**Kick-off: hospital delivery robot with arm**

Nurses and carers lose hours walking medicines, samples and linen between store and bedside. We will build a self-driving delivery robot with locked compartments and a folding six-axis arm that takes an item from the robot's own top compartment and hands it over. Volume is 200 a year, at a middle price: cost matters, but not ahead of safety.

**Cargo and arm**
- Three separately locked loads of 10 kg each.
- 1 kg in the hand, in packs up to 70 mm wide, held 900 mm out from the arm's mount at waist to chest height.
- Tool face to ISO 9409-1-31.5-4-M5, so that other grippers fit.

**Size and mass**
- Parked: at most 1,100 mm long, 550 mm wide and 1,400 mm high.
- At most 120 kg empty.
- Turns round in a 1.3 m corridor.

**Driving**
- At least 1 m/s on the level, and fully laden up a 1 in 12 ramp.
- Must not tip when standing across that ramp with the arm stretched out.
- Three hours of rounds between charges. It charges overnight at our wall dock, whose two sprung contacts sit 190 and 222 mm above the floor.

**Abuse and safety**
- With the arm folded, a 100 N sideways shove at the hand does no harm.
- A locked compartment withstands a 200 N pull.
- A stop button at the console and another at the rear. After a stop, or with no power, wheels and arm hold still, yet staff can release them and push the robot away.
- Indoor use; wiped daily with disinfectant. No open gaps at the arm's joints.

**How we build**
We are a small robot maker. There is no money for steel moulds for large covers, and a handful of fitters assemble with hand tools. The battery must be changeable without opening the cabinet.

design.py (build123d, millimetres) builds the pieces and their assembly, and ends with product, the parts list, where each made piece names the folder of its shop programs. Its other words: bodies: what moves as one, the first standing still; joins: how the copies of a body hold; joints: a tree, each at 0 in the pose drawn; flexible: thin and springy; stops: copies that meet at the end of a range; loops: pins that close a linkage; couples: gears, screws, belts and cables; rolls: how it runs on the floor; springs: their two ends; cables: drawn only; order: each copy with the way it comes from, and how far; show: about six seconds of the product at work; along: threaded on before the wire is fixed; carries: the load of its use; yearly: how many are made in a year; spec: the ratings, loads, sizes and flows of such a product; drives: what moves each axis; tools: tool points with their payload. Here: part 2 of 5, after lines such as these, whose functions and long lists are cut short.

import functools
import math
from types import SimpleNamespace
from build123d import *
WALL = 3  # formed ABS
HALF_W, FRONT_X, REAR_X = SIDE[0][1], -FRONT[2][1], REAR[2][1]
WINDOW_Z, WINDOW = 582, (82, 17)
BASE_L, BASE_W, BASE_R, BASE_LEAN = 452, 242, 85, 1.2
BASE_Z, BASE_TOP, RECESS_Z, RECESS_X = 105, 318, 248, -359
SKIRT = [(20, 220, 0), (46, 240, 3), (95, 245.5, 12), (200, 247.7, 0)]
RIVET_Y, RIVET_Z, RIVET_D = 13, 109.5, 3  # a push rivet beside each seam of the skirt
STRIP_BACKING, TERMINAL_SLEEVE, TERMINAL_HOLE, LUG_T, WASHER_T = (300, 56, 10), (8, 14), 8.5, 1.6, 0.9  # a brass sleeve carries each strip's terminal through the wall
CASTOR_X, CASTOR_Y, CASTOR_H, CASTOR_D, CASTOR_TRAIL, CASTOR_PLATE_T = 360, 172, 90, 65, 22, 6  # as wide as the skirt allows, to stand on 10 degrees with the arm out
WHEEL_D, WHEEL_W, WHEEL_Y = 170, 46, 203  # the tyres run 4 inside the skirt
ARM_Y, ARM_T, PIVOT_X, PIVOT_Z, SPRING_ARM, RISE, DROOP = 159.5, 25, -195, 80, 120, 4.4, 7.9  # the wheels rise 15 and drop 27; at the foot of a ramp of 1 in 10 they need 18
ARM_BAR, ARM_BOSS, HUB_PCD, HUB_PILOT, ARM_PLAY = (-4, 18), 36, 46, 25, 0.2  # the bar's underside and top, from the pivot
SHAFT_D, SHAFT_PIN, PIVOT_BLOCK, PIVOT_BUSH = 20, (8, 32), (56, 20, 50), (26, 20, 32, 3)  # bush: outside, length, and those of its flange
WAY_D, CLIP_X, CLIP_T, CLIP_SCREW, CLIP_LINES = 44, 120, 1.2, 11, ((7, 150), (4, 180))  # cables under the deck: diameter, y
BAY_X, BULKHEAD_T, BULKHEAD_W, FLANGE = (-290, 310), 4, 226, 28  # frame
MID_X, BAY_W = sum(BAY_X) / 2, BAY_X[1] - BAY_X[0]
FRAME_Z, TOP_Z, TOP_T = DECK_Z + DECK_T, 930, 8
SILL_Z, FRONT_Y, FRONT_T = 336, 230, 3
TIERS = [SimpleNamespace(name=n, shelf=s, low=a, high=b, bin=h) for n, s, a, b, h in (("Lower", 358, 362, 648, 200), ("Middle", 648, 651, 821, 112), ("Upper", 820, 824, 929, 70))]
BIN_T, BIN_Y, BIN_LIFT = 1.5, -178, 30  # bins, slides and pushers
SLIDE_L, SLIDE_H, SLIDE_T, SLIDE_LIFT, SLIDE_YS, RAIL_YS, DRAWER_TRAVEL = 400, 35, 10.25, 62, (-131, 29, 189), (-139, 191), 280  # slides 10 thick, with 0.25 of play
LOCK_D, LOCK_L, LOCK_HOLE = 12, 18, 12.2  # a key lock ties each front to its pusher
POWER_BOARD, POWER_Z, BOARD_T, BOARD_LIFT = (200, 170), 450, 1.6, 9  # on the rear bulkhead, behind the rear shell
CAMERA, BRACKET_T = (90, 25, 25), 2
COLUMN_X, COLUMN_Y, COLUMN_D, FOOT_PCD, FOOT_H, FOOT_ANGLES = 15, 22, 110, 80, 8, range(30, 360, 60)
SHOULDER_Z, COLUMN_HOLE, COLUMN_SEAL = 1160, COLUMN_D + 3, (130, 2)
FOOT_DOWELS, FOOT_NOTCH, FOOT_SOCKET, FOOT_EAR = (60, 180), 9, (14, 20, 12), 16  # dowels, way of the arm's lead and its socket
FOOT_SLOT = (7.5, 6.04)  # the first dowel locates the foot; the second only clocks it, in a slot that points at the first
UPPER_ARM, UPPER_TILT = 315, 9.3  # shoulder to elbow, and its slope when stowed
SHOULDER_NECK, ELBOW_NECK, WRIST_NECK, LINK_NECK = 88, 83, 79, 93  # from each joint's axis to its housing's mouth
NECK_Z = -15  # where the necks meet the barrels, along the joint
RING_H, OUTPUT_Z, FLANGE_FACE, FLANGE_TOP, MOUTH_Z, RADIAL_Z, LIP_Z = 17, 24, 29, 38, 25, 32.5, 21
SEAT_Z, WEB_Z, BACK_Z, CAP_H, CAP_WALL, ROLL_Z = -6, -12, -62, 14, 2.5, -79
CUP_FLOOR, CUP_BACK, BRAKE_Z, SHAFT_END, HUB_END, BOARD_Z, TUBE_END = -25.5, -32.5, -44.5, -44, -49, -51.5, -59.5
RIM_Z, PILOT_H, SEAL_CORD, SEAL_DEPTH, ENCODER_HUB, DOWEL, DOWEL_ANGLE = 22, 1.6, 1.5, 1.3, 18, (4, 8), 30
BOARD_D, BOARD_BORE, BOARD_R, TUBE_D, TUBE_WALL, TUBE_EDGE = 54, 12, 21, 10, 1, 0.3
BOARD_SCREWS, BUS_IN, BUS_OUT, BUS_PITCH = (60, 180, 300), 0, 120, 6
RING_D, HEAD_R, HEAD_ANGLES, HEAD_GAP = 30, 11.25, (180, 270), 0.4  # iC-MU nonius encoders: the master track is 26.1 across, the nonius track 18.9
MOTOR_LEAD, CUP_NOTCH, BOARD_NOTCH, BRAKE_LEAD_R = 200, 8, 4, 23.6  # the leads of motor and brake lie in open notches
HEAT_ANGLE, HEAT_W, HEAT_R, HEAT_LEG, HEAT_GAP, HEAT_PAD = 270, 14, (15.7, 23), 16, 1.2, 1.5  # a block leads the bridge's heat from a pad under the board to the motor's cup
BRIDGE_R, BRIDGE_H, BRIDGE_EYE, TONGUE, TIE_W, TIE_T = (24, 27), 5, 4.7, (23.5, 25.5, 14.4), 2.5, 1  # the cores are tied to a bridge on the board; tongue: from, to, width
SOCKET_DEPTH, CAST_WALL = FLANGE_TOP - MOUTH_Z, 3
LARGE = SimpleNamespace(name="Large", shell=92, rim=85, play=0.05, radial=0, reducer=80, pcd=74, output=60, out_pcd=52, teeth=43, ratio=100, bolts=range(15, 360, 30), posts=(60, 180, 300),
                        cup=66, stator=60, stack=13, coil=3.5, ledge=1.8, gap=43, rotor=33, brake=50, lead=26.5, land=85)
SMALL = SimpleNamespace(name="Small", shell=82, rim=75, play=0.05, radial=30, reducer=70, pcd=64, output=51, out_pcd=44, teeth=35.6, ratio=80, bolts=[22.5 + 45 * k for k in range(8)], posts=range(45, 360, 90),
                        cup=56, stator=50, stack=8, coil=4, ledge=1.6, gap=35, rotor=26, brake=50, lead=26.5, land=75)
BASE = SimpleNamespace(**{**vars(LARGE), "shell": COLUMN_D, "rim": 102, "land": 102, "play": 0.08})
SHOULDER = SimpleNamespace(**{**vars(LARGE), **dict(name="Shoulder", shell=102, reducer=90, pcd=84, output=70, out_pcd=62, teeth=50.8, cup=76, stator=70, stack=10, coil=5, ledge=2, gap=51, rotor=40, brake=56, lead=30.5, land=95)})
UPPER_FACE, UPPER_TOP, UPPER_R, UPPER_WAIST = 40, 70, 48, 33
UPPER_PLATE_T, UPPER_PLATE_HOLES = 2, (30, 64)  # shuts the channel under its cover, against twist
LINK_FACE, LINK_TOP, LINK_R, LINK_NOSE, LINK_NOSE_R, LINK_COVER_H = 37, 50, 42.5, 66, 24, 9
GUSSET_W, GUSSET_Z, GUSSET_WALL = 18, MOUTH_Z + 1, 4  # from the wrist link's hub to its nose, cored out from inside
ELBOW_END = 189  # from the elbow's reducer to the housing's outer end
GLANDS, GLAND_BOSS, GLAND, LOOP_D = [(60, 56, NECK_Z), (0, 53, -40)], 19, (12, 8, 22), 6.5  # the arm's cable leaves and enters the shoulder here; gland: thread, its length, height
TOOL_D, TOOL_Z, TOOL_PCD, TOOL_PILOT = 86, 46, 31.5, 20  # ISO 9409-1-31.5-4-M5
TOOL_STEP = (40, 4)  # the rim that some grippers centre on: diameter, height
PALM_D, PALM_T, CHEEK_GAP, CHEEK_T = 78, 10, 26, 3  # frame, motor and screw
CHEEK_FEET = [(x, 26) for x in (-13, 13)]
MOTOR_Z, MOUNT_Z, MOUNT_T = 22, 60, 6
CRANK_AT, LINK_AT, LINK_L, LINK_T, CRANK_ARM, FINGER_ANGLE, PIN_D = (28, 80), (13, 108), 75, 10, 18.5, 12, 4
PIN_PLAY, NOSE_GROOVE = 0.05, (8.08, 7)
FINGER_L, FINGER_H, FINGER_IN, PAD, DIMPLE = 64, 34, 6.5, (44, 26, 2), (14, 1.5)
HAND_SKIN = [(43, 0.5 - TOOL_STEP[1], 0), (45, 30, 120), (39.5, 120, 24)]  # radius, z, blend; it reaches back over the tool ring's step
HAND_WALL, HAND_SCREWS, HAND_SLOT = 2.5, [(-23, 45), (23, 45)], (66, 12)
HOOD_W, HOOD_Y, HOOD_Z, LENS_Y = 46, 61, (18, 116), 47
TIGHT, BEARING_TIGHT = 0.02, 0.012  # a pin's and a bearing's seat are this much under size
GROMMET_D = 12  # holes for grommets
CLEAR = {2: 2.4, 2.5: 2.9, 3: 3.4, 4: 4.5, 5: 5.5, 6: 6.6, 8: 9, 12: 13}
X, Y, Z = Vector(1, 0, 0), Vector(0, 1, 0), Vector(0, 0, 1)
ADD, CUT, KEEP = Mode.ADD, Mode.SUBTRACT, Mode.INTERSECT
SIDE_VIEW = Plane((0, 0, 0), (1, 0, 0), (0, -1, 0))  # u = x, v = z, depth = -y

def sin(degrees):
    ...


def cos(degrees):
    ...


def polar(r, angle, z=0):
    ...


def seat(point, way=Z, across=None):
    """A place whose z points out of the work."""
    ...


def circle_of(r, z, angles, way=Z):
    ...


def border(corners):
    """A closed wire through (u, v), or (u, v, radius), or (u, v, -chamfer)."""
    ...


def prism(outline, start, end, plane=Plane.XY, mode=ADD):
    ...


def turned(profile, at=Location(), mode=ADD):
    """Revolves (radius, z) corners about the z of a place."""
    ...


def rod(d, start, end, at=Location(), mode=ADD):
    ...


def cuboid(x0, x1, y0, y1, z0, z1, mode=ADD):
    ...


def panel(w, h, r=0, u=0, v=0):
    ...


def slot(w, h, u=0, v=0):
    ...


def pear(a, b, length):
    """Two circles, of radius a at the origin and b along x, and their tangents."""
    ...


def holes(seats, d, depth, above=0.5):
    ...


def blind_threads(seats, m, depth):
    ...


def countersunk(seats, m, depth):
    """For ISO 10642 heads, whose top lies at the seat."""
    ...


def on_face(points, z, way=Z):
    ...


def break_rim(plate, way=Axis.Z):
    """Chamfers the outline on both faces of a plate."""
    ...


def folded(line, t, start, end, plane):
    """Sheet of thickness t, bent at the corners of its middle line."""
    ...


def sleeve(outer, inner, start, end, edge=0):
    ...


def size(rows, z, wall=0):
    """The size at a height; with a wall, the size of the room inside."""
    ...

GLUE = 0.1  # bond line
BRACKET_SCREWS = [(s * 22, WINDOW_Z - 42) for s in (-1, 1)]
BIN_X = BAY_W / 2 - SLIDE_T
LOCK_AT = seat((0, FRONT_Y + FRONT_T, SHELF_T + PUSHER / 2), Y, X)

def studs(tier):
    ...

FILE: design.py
def drawer_bin(tier):
    t = BIN_T
    x, low, top = BIN_X - t / 2, BIN_LIFT + t / 2, BIN_LIFT + tier.bin
    with BuildPart() as tray:
        folded([(-x, top), (-x, low), (x, low), (x, top)], t, 2.5 * t - FRONT_Y, -BIN_Y - 2.5 * t, SIDE_VIEW)
        folded([(BIN_Y + t / 2, top), (BIN_Y + t / 2, low), (FRONT_Y - t / 2, low), (FRONT_Y - t / 2, top)], t, 2 * t - x, x - 2 * t, Plane.YZ)
        holes([seat((s * BIN_X, y, SLIDE_LIFT), X * s) for s in (-1, 1) for y in RAIL_YS], 5.4, t + 1)
        holes([seat((x, FRONT_Y, z), Y) for x, z in studs(tier)], CLEAR[4], t + 1)
    return tray.part


def drawer_front(tier):
    with BuildPart() as front:
        prism(panel(BAY_W - 2, tier.high - tier.low, 3, 0, (tier.high + tier.low) / 2 - tier.shelf), -FRONT_Y - FRONT_T, -FRONT_Y, SIDE_VIEW)
        break_rim(front, Axis.Y)
        holes([seat((x, FRONT_Y + FRONT_T, z), Y) for x, z in studs(tier)], 4, FRONT_T + 1)
        holes([LOCK_AT], LOCK_HOLE, FRONT_T + 1)
    return front.part


def make_lower_bin():
    return drawer_bin(TIERS[0])


def make_middle_bin():
    return drawer_bin(TIERS[1])


def make_upper_bin():
    return drawer_bin(TIERS[2])


def make_lower_front():
    return drawer_front(TIERS[0])


def make_middle_front():
    return drawer_front(TIERS[1])


def make_upper_front():
    return drawer_front(TIERS[2])


CAMERA_X = FRONT_X + WALL + 2 + CAMERA[2]  # its back


def make_camera_bracket():
    t, x = BRACKET_T, BAY_X[0] - BULKHEAD_T
    with BuildPart() as bracket:
        folded([(x - t / 2, WINDOW_Z - 52), (x - t / 2, WINDOW_Z - 22), (CAMERA_X + t / 2, WINDOW_Z - 22), (CAMERA_X + t / 2, WINDOW_Z + 10)], t, -32, 32, SIDE_VIEW)
        holes([seat((x - t, y, z), -X) for y, z in BRACKET_SCREWS], CLEAR[4], t + 1)
        holes([seat((CAMERA_X + t, -y, WINDOW_Z), X) for y, _ in BRACKET_SCREWS], CLEAR[3], t + 1)
    return bracket.part


# ======================================================================== Joints: the output is at +z
PLATE_BACK = -4  # the front plate's pilot ends here


def stack(j):
    """Front and back of the motor's laminations."""
    return PLATE_BACK - 1 - j.coil, PLATE_BACK - 1 - j.coil - j.stack


def radial_seats(j, d=None):
    return [seat(polar((d or j.shell) / 2 - 0.15, j.radial + a, RADIAL_Z), polar(1, j.radial + a)) for a in range(0, 360, 60)]


def dowel_seat(j, d=None):
    """One dowel between the radial screws clocks each link and takes its torque; it is driven inward to part them."""
    return seat(polar((d or j.shell) / 2 - 0.15, j.radial + DOWEL_ANGLE, RADIAL_Z), polar(1, j.radial + DOWEL_ANGLE))


def collar_holes(j, at=Location(), d=None, depth=5):
    """In the mouth of a link."""
    countersunk([at * s for s in radial_seats(j, d)], 3, depth)
    holes([at * dowel_seat(j, d)], DOWEL[0] - TIGHT, depth)


def rim_holes(j, at=Location(), depth=6):
    """In the spigot that a link slips over."""
    holes([at * s for s in radial_seats(j, j.rim)], 3, depth)
    holes([at * dowel_seat(j, j.rim)], DOWEL[0] - TIGHT, depth)


def cap_points(j):
    return [(p.X, p.Y) for p in (polar(j.shell / 2 - 7, a) for a in j.posts)]


def front_plate(j):
    """Its pilots centre the reducer and the cup on the seat of a 6803."""
    bearing, pilot = 13 - BEARING_TIGHT / 2, j.output / 2 - 0.01
    with BuildPart() as plate:
        turned([(bearing, PLATE_BACK, -0.3), (j.stator / 2, PLATE_BACK, -0.4), (j.stator / 2, -2), (j.reducer / 2, -2, -0.3), (j.reducer / 2, 0, -0.3), (pilot, 0), (pilot, PILOT_H, -0.3),
                (16, PILOT_H), (16, 6, -0.5), (11.3, 6), (11.3, 4), (bearing, 4)])
        holes(circle_of(j.pcd / 2, 0, j.bolts), CLEAR[3], 3)
    return plate.part


def coil_end(j):
    """Inner radius and back of the winding."""
    return j.gap / 2 + 1.3, stack(j)[1] - j.coil


def heat_leg(j):
    """From and to, between the brake and the edge of the cup."""
    return j.brake / 2 + 0.7, j.cup / 2 - 1.2


def heat_screws(j, z):
    return on_face([(sum(heat_leg(j)) / 2, s * 4) for s in (-1, 1)], z, -Z)


def motor_cup(j):
    """The notch lies under the winding, clear of the rotor, and passes the lead's plug."""
    bore, ledge, (coil_r, coil_z) = j.stator / 2 + 0.025, j.stator / 2 - j.ledge + 0.5, coil_end(j)
    with BuildPart() as cup:
        turned([(bore, -2, -0.5), (j.reducer / 2, -2, -0.3), (j.reducer / 2, SEAT_Z, -0.3), (j.cup / 2 - 0.015, SEAT_Z), (j.cup / 2 - 0.015, CUP_BACK, -0.8), (9.5, CUP_BACK), (9.5, CUP_FLOOR - 5.5),
                (12, CUP_FLOOR - 5.5), (12, CUP_FLOOR, -0.3), (ledge, CUP_FLOOR), (ledge, stack(j)[1]), (bore, stack(j)[1])])  # seat of a 6802
        holes(circle_of(j.pcd / 2, -2, j.bolts), CLEAR[3], 4.5)
        holes(circle_of(BOARD_R, CUP_BACK, BOARD_SCREWS, -Z), 2.5, CUP_FLOOR - CUP_BACK + 0.5)
        prism(panel(20, CUP_NOTCH, 3.2, coil_r + 10), CUP_BACK - 1, coil_z, Plane(Rot(0, 0, MOTOR_LEAD)), CUT)
        if j is not SMALL:
            blind_threads([Rot(0, 0, HEAT_ANGLE) * at for at in heat_screws(j, CUP_BACK)], 2.5, 4.7)
    return cup.part


def heat_block(j):
    """Stands on the cup beside the brake, and reaches under the board's bridge."""
    (inner, outer), (near, far), under, top, step = heat_leg(j), HEAT_R, BRAKE_Z - 0.7, BOARD_Z + HEAT_GAP, CUP_BACK - HEAT_LEG
    with BuildPart() as block:
        prism([(near, under), (inner, under, 2.6), (inner, CUP_BACK), (outer, CUP_BACK), (outer, step), (far + step - top, step, 2.6), (far, top), (near, top)], -HEAT_W / 2, HEAT_W / 2, SIDE_VIEW)
        holes(heat_screws(j, step), CLEAR[2.5], HEAT_LEG + 0.5)
    return block.part


def rotor_shaft(j):
    a, b, r = stack(j)[0] + 2, stack(j)[1] - 2, j.rotor / 2 - 0.015
    with BuildPart() as shaft:
        turned([(5.5, OUTPUT_Z - 1), (8.02, OUTPUT_Z - 1, -0.4), (8.02, 16), (8.505, 16, -0.2), (8.505, -1), (9.8, -1), (9.8, a + 2), (r + 1.5, a + 2, -0.3), (r + 1.5, a), (r, a), (r, b, -0.5),
                (8.8, b), (8.8, CUP_FLOOR), (7.505, CUP_FLOOR), (7.505, CUP_BACK - 0.5, -0.2), (6.98, CUP_BACK - 0.5), (6.98, SHAFT_END, -0.4), (5.5, SHAFT_END)])
    return shaft.part


def make_encoder_hub():
    """Bonded on the end of the rotor shaft. It carries the motor's encoder ring, and a sealed 6700 that centres the wire tube and keeps the reducer's grease in."""
    r, bearing, front = ENCODER_HUB / 2 - 0.02, 7.5 - BEARING_TIGHT / 2, SHAFT_END + 5
    with BuildPart() as hub:
        turned([(7, front, -0.3), (r, front, -0.2), (r, HUB_END, -0.2), (bearing, HUB_END, -0.3), (bearing, HUB_END + 4), (6.5, HUB_END + 4), (6.5, SHAFT_END), (7, SHAFT_END)])
    return hub.part


def output_flange(j):
    """The seam ring's O-ring runs on its land, which is wider than the reducer; the wire tube stops under its lip."""
    r, land, pilot, tube, lip = (j.rim - j.play) / 2, (j.land - j.play) / 2, j.output / 2 + 0.015, TUBE_D / 2 + 0.015, TUBE_D / 2 - TUBE_WALL
    step = [(land, MOUTH_Z - 0.5, -0.2), (r, MOUTH_Z - 0.5)] if land > r else []
    with BuildPart() as flange:
        turned([(tube, OUTPUT_Z, -0.3), (pilot, OUTPUT_Z), (pilot, RIM_Z, -0.4), (land, RIM_Z, -0.5), *step, (r, FLANGE_TOP, -0.6),
                (r - 5, FLANGE_TOP, -0.3), (r - 5, FLANGE_FACE), (lip, FLANGE_FACE, -0.4), (lip, FLANGE_FACE - 1), (tube, FLANGE_FACE - 1)])
        holes(circle_of(j.out_pcd / 2, FLANGE_FACE, j.bolts), CLEAR[3], FLANGE_FACE - OUTPUT_Z + 0.5)
        rim_holes(j)
    return flange.part


SEAL_Z, SEAL_W = RIM_Z + 0.1, 1.8  # the O-ring's groove in the seam ring


def seal_radii(j):
    """Of the seam ring's bore and of its groove."""
    return j.land / 2 + 0.3, (j.land - j.play) / 2 + SEAL_DEPTH


def seam_ring(j):
    """The reducer and its screws pass through it."""
    r, (inner, groove), top = j.shell / 2, seal_radii(j), MOUTH_Z - 0.5
    with BuildPart() as ring:
        turned([(inner, LIP_Z - 2.5), (r - 1.55, LIP_Z - 2.5, -0.3), (r - 1.55, LIP_Z), (r, LIP_Z), (r, top, -0.5), (inner, top), (inner, SEAL_Z + SEAL_W), (groove, SEAL_Z + SEAL_W), (groove, SEAL_Z), (inner, SEAL_Z)])
    return ring.part


def lid(outline, height, edge, screws, clear=CLEAR[3]):
    """A domed cover on z = 0, with a sunk post for each M3 screw."""
    with BuildPart() as outer:
        prism(outline(0), 0, height)
        fillet(outer.faces().sort_by(Axis.Z)[-1].edges(), edge)
    with BuildPart() as room:
        prism(outline(CAP_WALL), -1, height - CAP_WALL)
        fillet(room.faces().sort_by(Axis.Z)[-1].edges(), edge - CAP_WALL)
        rod(10.4, -2, height, on_face(screws, 0), CUT)
    with BuildPart() as cover:
        add(outer.part)
        add(room.part, mode=CUT)
        holes(on_face(screws, 3), clear, 4)
        rod(6.4, 3, height + 1, on_face(screws, 0), CUT)
    return cover.part


def joint_cap(j):
    return lid(lambda inset: Face(Wire.make_circle(j.shell / 2 - inset)), CAP_H, 9, cap_points(j))


def make_large_front_plate():
    return front_plate(LARGE)


def make_shoulder_front_plate():
    return front_plate(SHOULDER)


def make_small_front_plate():
    return front_plate(SMALL)


def make_large_motor_cup():
    return motor_cup(LARGE)


def make_shoulder_motor_cup():
    return motor_cup(SHOULDER)


def make_small_motor_cup():
    return motor_cup(SMALL)


def make_large_heat_block():
    return heat_block(LARGE)


def make_shoulder_heat_block():
    return heat_block(SHOULDER)


def make_large_rotor_shaft():
    return rotor_shaft(LARGE)


def make_shoulder_rotor_shaft():
    return rotor_shaft(SHOULDER)


def make_small_rotor_shaft():
    return rotor_shaft(SMALL)


def make_base_flange():
    return output_flange(BASE)


def make_large_flange():
    return output_flange(LARGE)


def make_shoulder_flange():
    return output_flange(SHOULDER)


def make_small_flange():
    return output_flange(SMALL)


def make_base_ring():
    return seam_ring(BASE)


def make_large_ring():
    return seam_ring(LARGE)


def make_shoulder_ring():
    return seam_ring(SHOULDER)


def make_small_ring():
    return seam_ring(SMALL)


def make_large_cap():
    return joint_cap(LARGE)


def make_shoulder_cap():
    return joint_cap(SHOULDER)


def make_small_cap():
    return joint_cap(SMALL)


def make_wire_tube():
    return sleeve(TUBE_D, TUBE_D - 2 * TUBE_WALL, TUBE_END, FLANGE_FACE - 1, TUBE_EDGE)


def make_tube_liner():
    """Stands out at both ends, so that the twisting cores touch no metal edge."""
    bore = TUBE_D - 2 * TUBE_WALL
    return sleeve(bore - 0.04, bore - 0.5, TUBE_END - 1, FLANGE_FACE + 2)


BUS_PLACES, BUS_PIN_D = [Rot(0, 0, -a) * Pos(BOARD_R, 0, BOARD_T) for a in (BUS_IN, BUS_OUT)], 2  # a signal socket between two single poles


def make_drive_board():
    """Its sockets face +z, which is the back of the joint."""
    with BuildPart() as board:
        rod(BOARD_D, 0, BOARD_T)
        holes([seat((0, 0, BOARD_T))], BOARD_BORE, BOARD_T)
        prism(panel(10, BOARD_NOTCH, 1, BRAKE_LEAD_R + 3.8), 0, BOARD_T, Plane(Rot(0, 0, -MOTOR_LEAD)), CUT)
        holes(circle_of(BOARD_R, BOARD_T, BOARD_SCREWS), 2.7, BOARD_T)
        holes([at * Pos(0, s * BUS_PITCH, 0) for at in BUS_PLACES for s in (-1, 1)], BUS_PIN_D, BOARD_T)
    return board.part


BOARD_BACK = BOARD_Z - BOARD_T
TIE_Z = BOARD_BACK - 8


def make_tie_bridge():
    """Stands on the board's three screws, with a tongue behind each group of plugs: pull and twist end at the ties."""
    (inner, outer), (near, far, width), low, high = BRIDGE_R, TONGUE, BOARD_BACK - 0.5, BOARD_BACK - BRIDGE_H
    waist, eyes = TIE_W / 2 + 0.25, circle_of(BOARD_R, low, BOARD_SCREWS)
    half = [(width / 2 + 1.2, low), (width / 2 + 1.2, TIE_Z + waist), (width / 2, TIE_Z + waist), (width / 2, TIE_Z - waist), (width / 2 + 1.2, TIE_Z - waist), (width / 2 + 1.2, TIE_Z - waist - 1.2)]
    with BuildPart() as bridge:
        revolve(Rot(0, 0, BOARD_SCREWS[-1]) * (Plane.XZ * Face(border([(inner, low), (outer, low), (outer, high), (inner, high)]))), Axis.Z, 240)
        for a in BOARD_SCREWS:
            prism([(BOARD_R - 4, -4, 3.9), (outer - 0.5, -4), (outer - 0.5, 4), (BOARD_R - 4, 4, 3.9)], high, low, Plane(Rot(0, 0, a)))
        for a in (BUS_IN, BUS_OUT):
            prism(half + [(-y, z) for y, z in half[::-1]], near, far, Plane.YZ.rotated((0, 0, a)))
        holes(eyes, BRIDGE_EYE, BRIDGE_H)
    return bridge.part


# ======================================================================== Links of the arm
J1_Z = SHOULDER_Z - SHOULDER_NECK - MOUTH_Z
FOOT_AT = Pos(0, 0, TOP_Z + TOP_T + FOOT_H - J1_Z - MOUTH_Z)
ROLL_TAIL = Pos(0, 0, ROLL_Z + MOUTH_Z) * Rot(180, 0, 0)  # the roll barrel's spigot, as an output flange
BACK_CAP = Pos(0, 0, BACK_Z) * Rot(180, 0, 0)


def neck_place(length, z=NECK_Z):
    """Where the flange sits that a neck along +x takes."""
    return seat((length + MOUTH_Z, 0, z), -X, Z)


def seat_profile(j, stock=0):
    """Inside of a barrel from its lip to the back of the web that carries the joint."""
    bore = j.shell / 2 - (4 if j is BASE else CAST_WALL)
    lip = [(bore, LIP_Z + stock)] if stock else [(j.shell / 2 - 1.5, LIP_Z), (j.shell / 2 - 1.5, LIP_Z - 3), (bore, LIP_Z - 3)]
    return [*lip, (bore, SEAT_Z + stock), (j.cup / 2 - stock, SEAT_Z + stock, 0 if stock else -0.5), (j.cup / 2 - stock, WEB_Z)]


def seat_threads(j, at=Location()):
    holes([at * s for s in circle_of(j.pcd / 2, SEAT_Z, j.bolts)], 3, SEAT_Z - WEB_Z + 0.5)


def make_column():
    low = TOP_Z + TOP_T + FOOT_H - J1_Z
    with BuildPart() as column:
        turned([(COLUMN_D / 2, low, -0.5), (COLUMN_D / 2, LIP_Z), *seat_profile(BASE), (BASE.rim / 2, WEB_Z), (BASE.rim / 2, low, -0.5)])
        seat_threads(BASE)
        collar_holes(BASE, FOOT_AT)
    return column.part


def make_column_foot():
    r, floor = (BASE.rim - BASE.play) / 2, FLANGE_FACE - MOUTH_Z + FOOT_H
    with BuildPart() as foot:
        turned([(25, MOUTH_Z - FOOT_H, -0.5), (COLUMN_D / 2, MOUTH_Z - FOOT_H, -0.5), (COLUMN_D / 2, MOUTH_Z), (r, MOUTH_Z), (r, FLANGE_TOP, -0.6), (r - 5, FLANGE_TOP, -0.3), (r - 5, FLANGE_FACE), (25, FLANGE_FACE, -0.5)])
        holes(circle_of(FOOT_PCD / 2, MOUTH_Z - FOOT_H, FOOT_ANGLES, -Z), 6, floor + 0.5)
        holes(circle_of(FOOT_PCD / 2, MOUTH_Z - FOOT_H, FOOT_DOWELS[:1], -Z), 6 + TIGHT, floor + 0.5)
        with BuildSketch(Plane.XY.offset(MOUTH_Z - FOOT_H)):
            with Locations(polar(FOOT_PCD / 2, FOOT_DOWELS[1])):
                SlotOverall(*FOOT_SLOT, rotation=sum(FOOT_DOWELS) / 2 - 90)
        extrude(amount=floor + 0.5, mode=CUT)
        cuboid(0, COLUMN_D, -FOOT_NOTCH / 2, FOOT_NOTCH / 2, MOUTH_Z - FOOT_H, MOUTH_Z + 0.5, CUT)
        rim_holes(BASE)
    return foot.part


ROLL_BORE, ROLL_RECESS = SMALL.rim - 8, (SMALL.shell - 2 * CAST_WALL, ROLL_Z + CAST_WALL, WEB_Z)  # recessed to a wall of 3: diameter, from, to


def make_roll_barrel():
    j, (d, low, high) = SMALL, ROLL_RECESS
    r, spigot, end = j.shell / 2, (j.rim - j.play) / 2, ROLL_Z - SOCKET_DEPTH + 0.3
    with BuildPart() as barrel:
        turned([(r, ROLL_Z, -0.5), (r, LIP_Z), *seat_profile(j), (d / 2, high), (d / 2, low), (ROLL_BORE / 2, low), (ROLL_BORE / 2, end, -0.3), (spigot, end, -0.6), (spigot, ROLL_Z)])
        seat_threads(j)
        rim_holes(j, ROLL_TAIL, 5)
    return barrel.part


def round_body(profile, at=Location()):
    """A solid of revolution from its outer (radius, z) corners."""
    with BuildPart() as body:
        turned([(0, profile[0][1]), *profile, (0, profile[-1][1])], at)
    return body.part


def seat_room(j, stock, at=Location()):
    profile = seat_profile(j, stock)
    return round_body([(profile[0][0], LIP_Z + 150), *profile[1:]], at)


def screw_posts(room, points, at):
    """Leaves a rib in a room for each cover screw."""
    with BuildPart() as left:
        add(room)
        for x, y, angle in points:
            prism([(-4, -4, 3.9), (12, -4), (12, 4), (-4, 4, 3.9)], -120, 0, Plane(at * Pos(x, y) * Rot(0, 0, angle)), CUT)
    return left.part


def cap_posts(j):
    return [(x, y, a) for (x, y), a in zip(cap_points(j), j.posts)]


def back_room(j):
    r = j.shell / 2 - CAST_WALL
    return screw_posts(round_body([(r, WEB_Z), (r, BACK_Z - 150)]), cap_posts(j), BACK_CAP)


def socket(j, stock):
    """Corners of the bore that takes an output flange, from outside to its shoulder."""
    r = j.rim / 2 - stock
    return [(r, MOUTH_Z - 150), (r, FLANGE_TOP - stock)] if stock else [(r + 0.6, MOUTH_Z - 150), (r + 0.6, MOUTH_Z), (r, MOUTH_Z + 0.6), (r, FLANGE_TOP)]


def casting(form):
    body, rooms = form
    with BuildPart() as part:
        add(body)
        for room, _ in rooms:
            add(room, mode=CUT)
    return part.part


SHOULDER_ROWS = [(SHOULDER_NECK - 16, NECK_Z, 55, 55), (63, NECK_Z - 3, 54.5, 48.5), (53, -20.5, 53.8, 40.8), (29, -20.5, 51.5, 39.5), (0, -20.5, 46, 39)]  # x, middle z, half y, half z


def shoulder_form(stock=0):
    """The outer body, and each room with the way that its core leaves."""
    at = neck_place(SHOULDER_NECK)
    oval = lambda x, z, a, b: Plane((x, 0, z), Z, X) * Face(Wire([Edge.make_ellipse(b, a) if a != b else Edge.make_circle(a)]))
    barrel = round_body([(SHOULDER.shell / 2, BACK_Z), (SHOULDER.shell / 2, LIP_Z + stock)])
    with BuildPart() as body:
        loft([oval(*row) for row in SHOULDER_ROWS])
        add(round_body([(COLUMN_D / 2, MOUTH_Z - stock), (COLUMN_D / 2, MOUTH_Z + 16)], at))
        add(barrel)
        rod(GLAND_BOSS, -10, 0, [seat(p, Y) for p in GLANDS])
    with BuildPart() as neck:
        loft([oval(x, z, a, b) for x, z, a, b in ((SHOULDER_NECK - 12, NECK_Z, 49, 49), (65, NECK_Z - 2, 48.6, 43.5), (53, -20.5, 47.6, 36.5), (35, -20.5, 46.4, 36))], ruled=True)
        add(barrel, mode=CUT)
        add(round_body(socket(BASE, stock) + [(1, FLANGE_TOP - stock)], at))
    return body.part, [(neck.part, X), (seat_room(SHOULDER, stock), Z), (back_room(SHOULDER), -Z)]


def make_shoulder():
    with BuildPart() as housing:
        add(casting(shoulder_form()))
        seat_threads(SHOULDER)
        blind_threads([BACK_CAP * s for s in on_face(cap_points(SHOULDER), 0)], 3, 7)
        collar_holes(BASE, neck_place(SHOULDER_NECK))
        holes([seat(p, Y) for p in GLANDS], GLAND[0], 12)
    return housing.part


def waisted(inset):
    """Outline of the upper arm: two round ends and hollow flanks."""
    r, w, half = UPPER_R - inset, UPPER_WAIST - inset, UPPER_ARM / 2
    flank = (half ** 2 + w * w - r * r) / (2 * (r - w))
    x, y = half * r / (r + flank), (w + flank) * r / (r + flank)
    points = [(x, y), (-r, 0), (x, -y), (half, -w), (UPPER_ARM - x, -y), (UPPER_ARM + r, 0), (UPPER_ARM - x, y), (half, w), (x, y)]
    return Face(Wire([Edge.make_three_point_arc(*points[k:k + 3]) for k in (0, 2, 4, 6)]))


def tapered(inset):
    """Outline of the wrist link."""
    return pear(LINK_R - inset, LINK_NOSE_R - inset, LINK_NOSE)


def tray(outline, inset, low, high, edge):
    with BuildPart() as body:
        prism(outline(inset), low, high)
        fillet(body.faces().sort_by(Axis.Z)[0].edges(), edge)
    return body.part


ELBOW_AT = Pos(UPPER_ARM, 0, UPPER_TOP + BACK_Z) * Rot(0, 180, 0)  # the elbow joint on the upper arm
UPPER_POSTS = [*((UPPER_ARM - x, y, 180 - a) for x, y, a in cap_posts(LARGE)), *((-x, y, 180 - a) for x, y, a in cap_posts(LARGE)[::2]), *((UPPER_ARM / 2, s * (UPPER_WAIST - 8), s * 90) for s in (-1, 1))]
LINK_POSTS = [(-34, 0, 180), (30, 25.5, 74), (30, -25.5, -74)]
LINK_MOUTH = neck_place(LINK_NECK)


def upper_arm_form(stock=0):
    r = LARGE.shell / 2
    with BuildPart() as body:
        add(tray(waisted, 0, UPPER_FACE, UPPER_TOP, 9))
        add(round_body([(r, MOUTH_Z - stock), (r, UPPER_TOP - 10)]))
        add(round_body([(r, BACK_Z + 10), (r, LIP_Z + stock)], ELBOW_AT))
    with BuildPart() as inside:
        add(tray(waisted, CAST_WALL, UPPER_FACE + CAST_WALL, UPPER_TOP + 150, 6))
        add(round_body([(r - CAST_WALL, WEB_Z), (r - CAST_WALL, BACK_Z)], ELBOW_AT))
        for x in (UPPER_ARM / 3, 2 * UPPER_ARM / 3):  # cross ribs
            cuboid(x - 1.5, x + 1.5, -r, r, UPPER_FACE, UPPER_TOP - 12, CUT)
    hub = round_body([*socket(LARGE, stock), (28, FLANGE_TOP - stock), (28, UPPER_FACE + CAST_WALL)])
    return body.part, [(screw_posts(inside.part, UPPER_POSTS, Pos(0, 0, UPPER_TOP)), Z), (hub, -Z), (seat_room(LARGE, stock, ELBOW_AT), -Z)]


def make_upper_arm():
    with BuildPart() as link:
        add(casting(upper_arm_form()))
        seat_threads(LARGE, ELBOW_AT)
        blind_threads(on_face([p[:2] for p in UPPER_POSTS], UPPER_TOP), 3, 7)
        collar_holes(LARGE, depth=4.5)
    return link.part


def make_upper_arm_plate():
    with BuildPart() as plate:
        prism(waisted(0), 0, UPPER_PLATE_T)
        holes(on_face([p[:2] for p in UPPER_POSTS], UPPER_PLATE_T), CLEAR[3], UPPER_PLATE_T)
        for x, d in zip((0, UPPER_ARM), UPPER_PLATE_HOLES):  # for the cable, and for the elbow's plugs
            holes(on_face([(x, 0)], UPPER_PLATE_T), d, UPPER_PLATE_T)
    return plate.part


COVER_TURN = 45  # lies across the printer's bed
COVER_HOLE = 3.6  # ISO 273 coarse, for the long print's shrinkage


def make_upper_arm_cover():
    turn = lambda p: Vector(*p[:2]).rotate(Axis.Z, COVER_TURN)
    return lid(lambda inset: waisted(inset).rotate(Axis.Z, COVER_TURN), CAP_H - UPPER_PLATE_T, 10, [(turn(p).X, turn(p).Y) for p in UPPER_POSTS], COVER_HOLE)


ELBOW_SIDE = 151  # from the elbow's reducer to the forearm's axis
ELBOW_CAP = Pos(0, 0, ELBOW_END)


def flared_neck(length, throat, stock, at):
    """A neck for a small flange, slimmer where it meets its barrel: the outside, and the room in it."""
    r, root = SMALL.shell / 2, MOUTH_Z + length
    outer = round_body([(r, MOUTH_Z - stock), (r, FLANGE_TOP + 4, 12), (throat, FLANGE_TOP + 22, 14), (throat, root)], at)
    inner = round_body([*socket(SMALL, stock), (r - 7, FLANGE_TOP - stock), (r - 7, FLANGE_TOP + 7), (throat - CAST_WALL, FLANGE_TOP + 21), (throat - CAST_WALL, root)], at)
    return outer, inner


def blend_neck(body, r):
    """Rounds the seam where a neck meets a barrel."""
    return body.fillet(r, [e for e in body.edges() if e.geom_type == GeomType.BSPLINE])


def elbow_form(stock=0):
    r, waist, middle = LARGE.shell / 2, 39, 75
    outer, inner = flared_neck(ELBOW_NECK, 33, stock, neck_place(ELBOW_NECK, ELBOW_SIDE))
    barrel = round_body([(r, MOUTH_Z - stock), (r, FLANGE_TOP + 6, 25), (waist, middle - 10, 40), (waist, middle + 10, 40), (r, middle + 32, 25), (r, ELBOW_END)])
    near = round_body([*socket(LARGE, stock), (r - 7, FLANGE_TOP - stock), (r - 7, middle - 22), (waist - CAST_WALL, middle - 10), (waist - CAST_WALL, middle)])
    far = round_body([(waist - CAST_WALL, middle), (waist - CAST_WALL, middle + 10, 43), (r - CAST_WALL, middle + 32, 22), (r - CAST_WALL, ELBOW_END + 150)])
    return blend_neck(barrel + outer, 4), [(inner - far, X), (near, -Z), (screw_posts(far, cap_posts(LARGE), ELBOW_CAP), Z)]

def make_elbow():
    with BuildPart() as housing:
        add(casting(elbow_form()))
        blind_threads([ELBOW_CAP * s for s in on_face(cap_points(LARGE), 0)], 3, 7)
        collar_holes(LARGE, depth=4.5)
        collar_holes(SMALL, neck_place(ELBOW_NECK, ELBOW_SIDE), depth=4.5)
    return housing.part


def wrist_form(stock=0):
    outer, inner = flared_neck(WRIST_NECK, 30, stock, neck_place(WRIST_NECK))
    barrel = round_body([(SMALL.shell / 2, BACK_Z), (SMALL.shell / 2, LIP_Z + stock)])
    with BuildPart() as neck:
        add(inner - barrel)
        prism(panel(36, 20, 7, 0, WEB_Z - 12), 20, 50, Plane.YZ)  # cable window
        add(back_room(SMALL), mode=CUT)
    return blend_neck(barrel + outer, 3), [(neck.part, X), (seat_room(SMALL, stock), Z), (back_room(SMALL), -Z)]


def make_wrist():
    with BuildPart() as housing:
        add(casting(wrist_form()))
        seat_threads(SMALL)
        blind_threads([BACK_CAP * s for s in on_face(cap_points(SMALL), 0)], 3, 7)
        collar_holes(SMALL, neck_place(WRIST_NECK), depth=4.5)
    return housing.part


def wrist_link_form(stock=0):
    r, nose = SMALL.shell / 2, Pos(LINK_NOSE, 0, 0)
    with BuildPart() as body:
        add(tray(tapered, 0, LINK_FACE, LINK_TOP, 4))
        add(round_body([(r, MOUTH_Z - stock), (r, LINK_TOP - 3)]))
        add(round_body([(r, MOUTH_Z - stock), (r, FLANGE_TOP + 5, 10), (15, FLANGE_TOP + 31, 14), (1, FLANGE_TOP + 31)], LINK_MOUTH))
        add(round_body([(LINK_NOSE_R - 4, NECK_Z + 12), (LINK_NOSE_R - 4, LINK_TOP - 3)], nose))
        cuboid(r - 5, LINK_NOSE - 14, -GUSSET_W / 2, GUSSET_W / 2, GUSSET_Z, LINK_FACE + 1)
    cup = round_body([*socket(SMALL, stock), (r - 7, FLANGE_TOP - stock), (r - 7, FLANGE_TOP + 7.5), (13, FLANGE_TOP + 28)], LINK_MOUTH)
    with BuildPart() as inside:
        add(tray(tapered, CAST_WALL, LINK_FACE + 4, LINK_TOP + 150, 1.5))
        add(round_body([(14.5, NECK_Z + 15), (14.5, LINK_TOP)], nose * Pos(-1.5, 0, 0)))
        prism(panel(LINK_NOSE - r, GUSSET_W - 2 * GUSSET_WALL, 3, (LINK_NOSE + r) / 2), GUSSET_Z + GUSSET_WALL, LINK_TOP)
        add(cup, mode=CUT)
    hub = round_body([*socket(SMALL, stock), (22, FLANGE_TOP - stock), (22, LINK_FACE + 4)])
    return body.part, [(screw_posts(inside.part, LINK_POSTS, Pos(0, 0, LINK_TOP)), Z), (cup, X), (hub, -Z)]


def make_wrist_link():
    with BuildPart() as link:
        add(casting(wrist_link_form()))
        blind_threads(on_face([p[:2] for p in LINK_POSTS], LINK_TOP), 3, 6.5)
        for mouth in (Location(), LINK_MOUTH):
            collar_holes(SMALL, mouth, depth=4.5)
    return link.part


def make_wrist_link_cover():
    return lid(tapered, LINK_COVER_H, 7, [p[:2] for p in LINK_POSTS])


TOOL_SCREWS = range(45, 360, 90)


def make_tool_ring():
    r, bore, step, back = TOOL_D / 2, SMALL.rim / 2, TOOL_STEP[0] / 2, TOOL_Z - TOOL_STEP[1]
    with BuildPart() as ring:
        turned([(bore, MOUTH_Z, -0.6), (r, MOUTH_Z, -1), (r, back, -1), (step, back), (step, TOOL_Z, -0.4), (TOOL_PILOT / 2, TOOL_Z, -0.4), (TOOL_PILOT / 2, TOOL_Z - 4), (GROMMET_D / 2, TOOL_Z - 4), (GROMMET_D / 2, FLANGE_TOP), (bore, FLANGE_TOP)])
        holes(circle_of(TOOL_PCD / 2, TOOL_Z, TOOL_SCREWS), 5, TOOL_Z - FLANGE_TOP + 0.5)
        holes(circle_of(TOOL_PCD / 2, TOOL_Z, [90]), 5 - TIGHT, TOOL_Z - FLANGE_TOP + 0.5)  # dowel
        collar_holes(SMALL, d=TOOL_D, depth=6.5)
    return ring.part


# ======================================================================== Hand
FLAT = Plane((0, 0, 0), X, -Y)  # the plane of the linkage: u = x, v = z
REACH = Vector(sin(FINGER_ANGLE), 0, cos(FINGER_ANGLE)) * LINK_L
KNUCKLE = (CRANK_AT[0] - LINK_AT[0], CRANK_AT[1] - LINK_AT[1])  # the crank's pin, seen from the link's
MOUNT_SCREWS = [(x, MOUNT_Z + MOUNT_T / 2) for x in (-16, 16)]
CAMERA_LEAD_Z = 36


def make_palm():
    with BuildPart() as palm:
        turned([(7.5, -3), (TOOL_PILOT / 2 - 0.015, -3, -0.4), (TOOL_PILOT / 2 - 0.015, 0), (PALM_D / 2, 0, -0.5), (PALM_D / 2, PALM_T, -0.5), (7.5, PALM_T, -0.5)])
        holes(circle_of(TOOL_PCD / 2, PALM_T, TOOL_SCREWS), CLEAR[5], PALM_T + 0.5)
        holes(circle_of(TOOL_PCD / 2, PALM_T, TOOL_SCREWS), 9.5, 5.5)
        holes(circle_of(TOOL_PCD / 2, PALM_T, [90]), 5.1, PALM_T + 0.5)
        holes(on_face([(x, s * y) for x, y in CHEEK_FEET for s in (-1, 1)], PALM_T), 4, PALM_T + 0.5)
    return palm.part


def make_cheek():
    t, y = CHEEK_T, CHEEK_GAP / 2 + CHEEK_T / 2
    pins = [(s * x, z) for x, z in (CRANK_AT, LINK_AT) for s in (-1, 1)]
    on_cheek = lambda points: [seat((x, y + t / 2, z), Y) for x, z in points]
    half = [(20, 0), (20, 30, 6), (33, 42, 8), (34.5, 85, 7), (18, 114, 5)]
    with BuildPart() as cheek:
        folded([(y, 120), (y, PALM_T + t / 2), (33, PALM_T + t / 2)], t, -40, 40, Plane.YZ)
        prism(half + [(-x, *rest) for x, *rest in half[::-1]], -50, 0, FLAT, KEEP)
        holes(on_face(CHEEK_FEET, PALM_T + t), CLEAR[4], t + 1)
        holes(on_cheek(pins), PIN_D - TIGHT, t + 1)
        holes(on_cheek(MOUNT_SCREWS), CLEAR[2.5], t + 1)
        holes(on_cheek(HAND_SCREWS), 3, t + 1)
        holes(on_cheek([(0, CAMERA_LEAD_Z)]), 7, t + 1)
    return cheek.part


def make_motor_mount():
    with BuildPart() as mount:
        cuboid(-21, 21, -CHEEK_GAP / 2, CHEEK_GAP / 2, MOUNT_Z, MOUNT_Z + MOUNT_T)
        holes([seat((0, 0, MOUNT_Z + MOUNT_T))], 10, MOUNT_T + 1)
        holes(on_face([(0, s * 8.5) for s in (-1, 1)], MOUNT_Z + MOUNT_T), CLEAR[2], MOUNT_T + 1)
        holes(on_face([(0, s * 8.5) for s in (-1, 1)], MOUNT_Z + MOUNT_T), 4.2, 2.5)
        blind_threads([seat((x, s * CHEEK_GAP / 2, z), Y * s) for x, z in MOUNT_SCREWS for s in (-1, 1)], 2.5, 6.5)
    return mount.part


def make_grip_nut():
    w = CHEEK_GAP / 2 - 0.15
    with BuildPart() as nut:
        cuboid(-12, 12, -w, w, -8, 8)
        for s in (-1, 1):  # the cranks' noses ride in these grooves
            cuboid(s * (12 - NOSE_GROOVE[1]), s * 13, -w, w, -NOSE_GROOVE[0] / 2, NOSE_GROOVE[0] / 2, CUT)
        holes([seat((0, 0, 8))], 6, 17)
    return nut.part


def lever(ends):
    """Eyes at the given places, each on a bar from the origin: (length, angle, eye, bar)."""
    with BuildPart() as part:
        with BuildSketch() as outline:
            Circle(5.5)
            for length, angle, eye, bar in ends:
                with Locations(Rot(0, 0, angle)):
                    Rectangle(length, bar, align=(Align.MIN, Align.CENTER))
                with Locations(polar(length, angle)):
                    Circle(eye / 2)
            corners = [v for v in outline.vertices() if len({e.geom_type for e in outline.edges() if v in e.vertices()}) > 1 or len(ends) > 1 and Vector(v).length < 8 and all(e.geom_type == GeomType.LINE for e in outline.edges() if v in e.vertices())]
            fillet(corners, 2.1)
        extrude(amount=LINK_T / 2, both=True)
        holes([seat(p + Z * LINK_T / 2) for p in (Vector(), polar(*ends[0][:2]))], PIN_D + PIN_PLAY, LINK_T + 1)
    return part.part


def make_crank():
    return lever([(LINK_L, 90 - FINGER_ANGLE, 11, 8), (CRANK_ARM, 180, 8, 4.6)])


def make_finger_link():
    return lever([(LINK_L, 90 - FINGER_ANGLE, 11, 6)])


def make_link_spacer():
    return sleeve(8, PIN_D + 0.2, 0, (CHEEK_GAP - LINK_T) / 2 - 0.1)


def make_finger():
    """The link's pin is the origin; the pad is at -x."""
    x, z = KNUCKLE
    heel, tip = Vector(x + 8, 0, 0), Vector(4, 0, FINGER_L)  # of its back
    with BuildPart() as finger:
        prism([(-FINGER_IN, FINGER_L, 3.5), (-FINGER_IN, -10, 5), (x - 7, z - 7.5, 5), (heel.X, z - 7.5, 6), (heel.X, 0, 40), (tip.X, FINGER_L, 5)], -FINGER_H / 2, FINGER_H / 2, FLAT)
        prism([(-FINGER_H / 2, z - 8, 6), (FINGER_H / 2, z - 8, 6), (FINGER_H / 2, FINGER_L + 1, 14), (-FINGER_H / 2, FINGER_L + 1, 14)], -10, 30, Plane.YZ, KEEP)
        prism([(-10, 7), (7, 7, 3), (x + 1, z + 9), (x + 6.3, z + 6.5, 2), (x + 6.3, z - 10), (-10, z - 10)], -LINK_T / 2 - 0.3, LINK_T / 2 + 0.3, FLAT, CUT)
        holes([seat((u, FINGER_H / 2, v), Y) for u, v in ((0, 0), KNUCKLE)], PIN_D + PIN_PLAY, FINGER_H + 1)
        holes([seat(heel + (tip - heel) * 0.72, Y.cross(tip - heel))], *DIMPLE)
    return finger.part


def make_finger_pad():
    with BuildPart() as pad:
        prism(panel(*PAD[:2], 8), 0, PAD[2])
    return pad.part


def hand_body(wall):
    with BuildPart() as hood:
        prism([(20, HOOD_Z[0] - 8 + 1.4 * wall), (HOOD_Y - wall, HOOD_Z[0] + 34 + 0.4 * wall, 42 - wall), (HOOD_Y - wall, HOOD_Z[1] - wall, 9 - wall), (20, HOOD_Z[1] - wall)], wall - HOOD_W / 2, HOOD_W / 2 - wall, Plane.YZ)
        fillet([e for e in hood.edges() if abs(e.center().X) > 1 and e.center().Y > 21], 7 - wall)
    (r0, z0, _), (r1, z1, b1), (r2, z2, b2) = HAND_SKIN
    return round_body([(r0 - wall, z0 - wall), (r1 - wall, z1, b1 - wall), (r2 - wall, z2 - wall, b2 - wall), (1, z2 - wall)]), hood.part


def hand_shell(camera):
    (body, hood), (room, hood_room) = hand_body(0), hand_body(HAND_WALL)
    posts = [seat((x, CHEEK_GAP / 2 + CHEEK_T, z), Y) for x, z in HAND_SCREWS]
    with BuildPart() as hollow:
        add(room)
        if camera:
            add(hood_room)
        rod(10.4, 0, 60, posts, CUT)
    with BuildPart() as shell:
        add(body)
        if camera:
            add(hood)
        add(hollow.part, mode=CUT)
        cuboid(-60, 60, -60, 0.15, -10, 130, CUT)
        prism(panel(HAND_SLOT[1], 80, 5, 0, HAND_SLOT[0] + 40), -60, 60, Plane.YZ, CUT)
        rod(CLEAR[3], -1, 4, posts, CUT)
        rod(6.4, 3, 60, posts, CUT)
        if camera:
            prism(slot(24.4, 10.4, 0, LENS_Y), HOOD_Z[1] - 5, HOOD_Z[1] + 1, mode=CUT)
    return shell.part


def make_upper_hand_shell():
    return hand_shell(True)


def make_lower_hand_shell():
    return hand_shell(False)


# ======================================================================== Bought parts
HEADS = {"cap": {2: (3.8, 2), 2.5: (4.5, 2.5), 3: (5.5, 3), 4: (7, 4), 5: (8.5, 5), 6: (10, 6)}, "button": {3: (5.7, 1.65), 4: (7.6, 2.2), 5: (9.5, 2.75), 6: (10.5, 3.3), 8: (14, 4.4)}}
STANDARDS = {"cap": "ISO4762", "button": "ISO7380", "countersunk": "ISO10642"}


def make_screw(kind, m, length):
    d, h = HEADS[kind][m] if kind in HEADS else (2.24 * m, 0)
    head = {"cap": [(m / 2, 0), (d / 2, 0), (d / 2, h, -0.1 * m)], "button": [(m / 2, 0), (d / 2, 0), (d / 2, 0.55 * h, 0.4 * h), (0.22 * d, h)], "countersunk": [(m / 2, -0.62 * m), (d / 2, 0)]}[kind]
    with BuildPart() as screw:
        turned([(0, -length), (m / 2, -length, -0.12 * m), *head, (0, h)])
        with BuildSketch(Plane.XY.offset(h)):
            RegularPolygon((0.4 if kind == "cap" else 0.31) * m, 6, major_radius=False)
        extrude(amount=-0.38 * m, mode=CUT)
    return screw.part


def make_nut(m, flats, height):
    with BuildPart() as nut:
        with BuildSketch():
            RegularPolygon(flats / 2, 6, major_radius=False)
            Circle(m / 2, mode=CUT)
        extrude(amount=height)
    return nut.part


def make_pin(d, length):
    return round_body([(d / 2, 0, -0.1 * d), (d / 2, length, -0.1 * d)])


def make_insert():
    return sleeve(5, 4, -6, 0)


def make_clinch_nut():
    with BuildPart() as nut:
        turned([(2, -0.9), (2.7, -0.9), (2.7, 0), (3.95, 0), (3.95, 2), (2, 2)])
    return nut.part


def make_gland():
    """Its seal is drawn tight on the sheath."""
    m, length, height = GLAND
    with BuildPart() as gland:
        turned([(LOOP_D / 2, -length), (m / 2, -length, -0.6), (m / 2, 5.5), (8.35, 5.5), (8.35, height - 5.5, 3), (m / 2, height), (LOOP_D / 2, height)])
        with BuildSketch():
            RegularPolygon(7.5, 6, major_radius=False)
            Circle(LOOP_D / 2, mode=CUT)
        extrude(amount=3.5)
    return gland.part


def make_cable_tie():
    """Round a tongue and the three cores before it."""
    near, far, width = BOARD_R - 1.3, TONGUE[1], TONGUE[2]
    with BuildPart() as tie:
        prism(panel(far - near + 2 * TIE_T, width + 2 * TIE_T, TIE_T, (near + far) / 2), -TIE_W / 2, TIE_W / 2)
        prism(panel(far - near, width, 0, (near + far) / 2), -TIE_W, TIE_W, mode=CUT)
        prism(panel(3.6, 5, 0.8, near - 2.3), -2.35, 2.35)
    return tie.part


RIVET_GRIP = size(SKIRT, RIVET_Z) - BASE_W + (RIVET_Z - BASE_Z) * sin(BASE_LEAN) + 0.1  # how far the skirt stands before the base shell


def make_push_rivet():
    """Its pin is drawn pushed home, with the legs spread behind the wall."""
    r, behind = RIVET_D / 2, -RIVET_GRIP - WALL
    with BuildPart() as rivet:
        turned([(0, behind - 3), (r - 0.4, behind - 3), (r + 0.4, behind - 0.6), (r, behind), (r, 0), (3.2, 0), (3.2, 1.5, 1), (0, 1.5)])
        cuboid(-0.5, 0.5, -3, 3, behind - 3, -1, CUT)
    return rivet.part


def make_lug():
    """The wire leaves along +x."""
    with BuildPart() as lug:
        prism([(-4, -4, 3.9), (4, -4), (7.5, -2), (7.5, 2), (4, 4), (-4, 4, 3.9)], 0, LUG_T)
        rod(4.2, 7, 14, seat((0, 0, 2.1), X))
        holes([seat((0, 0, LUG_T))], 4.3, LUG_T + 1)
    return lug.part


def make_grommet(hole, t):
    r = hole / 2
    with BuildPart() as grommet:
        turned([(r - 2, -t - 1.5), (r + 0.5, -t - 1.5, -0.4), (r + 0.5, -t), (r, -t), (r, 0), (r + 2, 0), (r + 2, 1.5, -0.5), (r - 2, 1.5)])
    return grommet.part


def make_clip(d):
    r = d / 2 + CLIP_T
    with BuildPart() as clip:
        rod(2 * r, -5, 5, seat((0, 0, r), Y))
        prism([(0, -5), (CLIP_SCREW + 5, -5, 4), (CLIP_SCREW + 5, 5, 4), (0, 5)], 0, 2 * CLIP_T)
        rod(d, -6, 6, seat((0, 0, r), Y), CUT)
        holes(on_face([(CLIP_SCREW, 0)], 2 * CLIP_T), 4.4, 3)
    return clip.part


def make_pivot_bush():
    d, length, flange, t = PIVOT_BUSH
    with BuildPart() as bush:
        turned([(SHAFT_D / 2 + 0.02, t - length, -0.6), (d / 2 + 0.02, t - length, -0.6), (d / 2 + 0.02, 0), (flange / 2, 0), (flange / 2, t, -0.6), (SHAFT_D / 2 + 0.02, t, -0.6)])
    return bush.part


def make_seal(d):
    with BuildPart() as seal:
        Torus((d + SEAL_CORD) / 2, SEAL_CORD / 2)
    return seal.part


def make_bearing_ring(bore, outside, outer, width=5):
    """The outer ring is drawn with its balls and seals."""
    inner = [(0, 0, -0.3), (1.45, 0), (1.45, 1.55), (0.85, 2.5), (1.45, 3.45), (1.45, 5), (0, 5, -0.3)]
    sealed = [(1.55, 0.3), (3.1, 0.3), (3.1, 0), (4.5, 0, -0.3), (4.5, 5, -0.3), (3.1, 5), (3.1, 4.7), (1.55, 4.7), (1.55, 3.4), (0.95, 2.5), (1.55, 1.6)]
    across = (outside - bore) / 9
    with BuildPart() as ring:
        turned([(bore / 2 + u * across, v * width / 5, *(c * across for c in edge)) for u, v, *edge in (sealed if outer else inner)])
    return ring.part


def make_reducer_case(j):
    """Outer ring of the crossed roller bearing, with the hat-shaped flexspline; the recess in its back is its H7 pilot."""
    r, race, hat, brim = j.reducer / 2, j.output / 2 + 0.15, j.teeth / 2, PILOT_H + 0.4
    with BuildPart() as case:
        turned([(hat - 0.4, brim), (j.output / 2, brim), (j.output / 2, 0, -0.3), (r, 0, -0.4), (r, RING_H, -0.4), (race, RING_H), (race, 12.7), (race + 3.2, 9.5), (race, 6.3),
                (race, brim + 0.6), (hat, brim + 0.6), (hat, OUTPUT_Z - 1), (hat - 0.4, OUTPUT_Z - 1)])
        holes(circle_of(j.pcd / 2, RING_H, j.bolts), 3.5, RING_H + 1)
    return case.part


def make_reducer_output(j):
    """Inner ring and rollers of the bearing, with the circular spline."""
    r, hat = j.output / 2, j.teeth / 2
    with BuildPart() as output:
        turned([(hat + 1.5, 3), (r, 3), (r, 6.4), (r + 3.1, 9.5), (r, 12.6), (r, OUTPUT_Z, -0.4), (hat + 0.15, OUTPUT_Z), (hat + 0.15, 16), (hat + 1.5, 15)])
        holes(circle_of(j.out_pcd / 2, OUTPUT_Z, j.bolts), 3, 7)
    return output.part


def make_wave_generator(j):
    r = j.teeth / 2 - 0.55
    with BuildPart() as plug:
        turned([(8, 16, -0.3), (r - 4, 16), (r - 4, 17), (r - 1.2, 17), (r - 1.2, 16), (r, 16), (r, 23), (r - 1.2, 23), (r - 1.2, 22), (r - 4, 22), (r - 4, 23), (8, 23)])
    return plug.part


def make_stator(j):
    with BuildPart() as stator:
        turned([(j.gap / 2, stack(j)[1]), (j.stator / 2, stack(j)[1], -0.3), (j.stator / 2, stack(j)[0]), (j.gap / 2, stack(j)[0])])
        with Locations((0, 0, sum(stack(j)) / 2)):
            with PolarLocations(j.gap / 2, 18):
                Box(2.4, 1.2, j.stack, mode=CUT)
    return stator.part


def make_windings(j):
    inner, outer = coil_end(j)[0], j.stator / 2 - j.ledge
    with BuildPart() as coils:
        for z, way in zip(stack(j), (1, -1)):
            turned([(inner, z), (outer, z), (outer, z + way * j.coil, -1.2), (inner, z + way * j.coil, -1.2)])
    return coils.part


def make_rotor(j):
    with BuildPart() as rotor:
        add(sleeve(j.gap - 1.2, j.rotor, stack(j)[1] - 2, stack(j)[0] + 2, 0.3))
        with Locations((0, 0, sum(stack(j)) / 2)):
            with PolarLocations(j.gap / 2 - 0.6, 20):
                Box(3, 0.5, j.stack + 4, mode=CUT)
    return rotor.part


def make_brake(j):
    r, bore = j.brake / 2, ENCODER_HUB / 2 + 0.3
    with BuildPart() as brake:
        turned([(bore, CUP_BACK), (r, CUP_BACK), (r, BRAKE_Z, -0.5), (bore, BRAKE_Z), (bore, CUP_BACK - 3.6), (17.5, CUP_BACK - 3.6), (17.5, CUP_BACK - 1.4), (bore, CUP_BACK - 1.4)])
        holes(circle_of(BOARD_R, CUP_BACK, BOARD_SCREWS), CLEAR[2.5], 13)
    return brake.part


def make_brake_disc():
    with BuildPart() as disc:
        turned([(7, CUP_BACK - 0.5, -0.3), (9, CUP_BACK - 0.5), (9, CUP_BACK - 1.5), (17, CUP_BACK - 1.5), (17, CUP_BACK - 3.5), (9, CUP_BACK - 3.5), (9, CUP_BACK - 5.5), (7, CUP_BACK - 5.5)])
    return disc.part


def make_case(w, h, depth, r=1):
    """A small cased unit, standing on z = 0."""
    with BuildPart() as case:
        prism(panel(w, h, r), 0, depth)
    return case.part


SIGNAL_SOCKET, MOTOR_SOCKET, BRAKE_SOCKET, POWER_SOCKET, HEAD = (4.2, 7.2, 5.5), (5, 8, 5.5), (4.2, 4.2, 5.5), (24, 12, 14), (5, 5, 0.9)


def make_socket(w, h, depth):
    with BuildPart() as plug:
        prism(panel(w, h, 0.5), 0, depth - 1.5)
        prism([(0.6 - w / 2, 0.6 - h / 2, -1.2), (w / 2 - 0.6, 0.6 - h / 2), (w / 2 - 0.6, h / 2 - 0.6), (0.6 - w / 2, h / 2 - 0.6)], depth - 1.5, depth)  # the keyed plug in it
    return plug.part


def make_bus_socket():
    return round_body([(1.8, 0), (1.8, SIGNAL_SOCKET[2], -0.4)])


def make_foot_socket():
    with BuildPart() as plug:
        add(make_socket(*FOOT_SOCKET))
        prism(panel(10, 2 * FOOT_EAR + 10, 4), 0, 2)
        holes(on_face([(0, s * FOOT_EAR) for s in (-1, 1)], 2), CLEAR[4], 3)
    return plug.part


def make_motor_encoder_ring():
    """Its lip, which carries the inner track, stops on the hub's end."""
    face = BOARD_Z + HEAD[2] + HEAD_GAP
    with BuildPart() as ring:
        turned([(7.7, face), (RING_D / 2, face), (RING_D / 2, HUB_END + 2.5), (ENCODER_HUB / 2, HUB_END + 2.5, -0.3), (ENCODER_HUB / 2, HUB_END), (7.7, HUB_END)])
    return ring.part


def make_output_encoder_ring():
    """Slides on the wire tube against a feeler on the head, and is held there by a retaining compound that lets go when warmed."""
    face, bore = BOARD_BACK - HEAD[2] - HEAD_GAP, TUBE_D / 2 + 0.02
    with BuildPart() as ring:
        turned([(bore, face, -0.3), (RING_D / 2, face), (RING_D / 2, face - 2), (7.5, face - 2), (7.5, face - 4.5, -0.3), (bore, face - 4.5)])
    return ring.part


def make_gear_motor():
    with BuildPart() as motor:
        turned([(0, MOTOR_Z), (11, MOTOR_Z, -0.6), (11, 43), (10.6, 43.5), (11, 44), (11, MOUNT_Z, -0.3), (4.98, MOUNT_Z), (4.98, MOUNT_Z + 2), (3.1, MOUNT_Z + 2), (3.1, MOUNT_Z - 8), (0, MOUNT_Z - 8)])
        holes(on_face([(0, s * 8.5) for s in (-1, 1)], MOUNT_Z), 2, 4)
    return motor.part


def make_grip_screw():
    return round_body([(3, MOUNT_Z - 7.8), (3, 98, -0.5)])


def make_hand_camera():
    with BuildPart() as camera:
        prism(panel(27, 13, 4, 0, LENS_Y), HOOD_Z[1] - 20, HOOD_Z[1] - HAND_WALL - GLUE)
        prism(slot(24, 10, 0, LENS_Y), HOOD_Z[1] - 5, HOOD_Z[1] - 0.3)
        holes(on_face([(s * 6, LENS_Y) for s in (-1, 1)], HOOD_Z[1]), 6, 0.8)
    return camera.part


def make_hub_stator():
    """The mounting face is z = 0, the wheel above it."""
    with BuildPart() as stator:
        turned([(0, -6), (HUB_PILOT / 2 - 0.02, -6, -0.5), (HUB_PILOT / 2 - 0.02, 0), (31, 0), (31, 14), (56, 14), (56, 47), (0, 47)])
        holes(circle_of(HUB_PCD / 2, 0, range(45, 360, 90), -Z), 6, 13)
    return stator.part


TYRE_Z = WHEEL_Y - WHEEL_W / 2 - ARM_Y - ARM_T / 2


def make_hub_rotor():
    with BuildPart() as rotor:
        turned([(31.1, TYRE_Z + 1), (68, TYRE_Z + 1), (68, TYRE_Z + WHEEL_W - 1), (50, TYRE_Z + WHEEL_W - 1), (46, TYRE_Z + WHEEL_W - 3), (0, TYRE_Z + WHEEL_W - 3), (0, 47.1), (56.5, 47.1), (56.5, 13.9), (31.1, 13.9)])
    return rotor.part


def make_tyre():
    with BuildPart() as tyre:
        turned([(68, TYRE_Z), (WHEEL_D / 2, TYRE_Z, 8), (WHEEL_D / 2, TYRE_Z + WHEEL_W, 8), (68, TYRE_Z + WHEEL_W)])
    return tyre.part


CASTOR_AXLE = seat((CASTOR_TRAIL, 0, CASTOR_D / 2 - CASTOR_H), Y)


def make_castor_stem():
    return round_body([(7, -16.5), (7, -14.1), (5, -14.1), (5, -6.5), (23, -6.5), (19, 0), (6, 0), (6, 20, -1)])
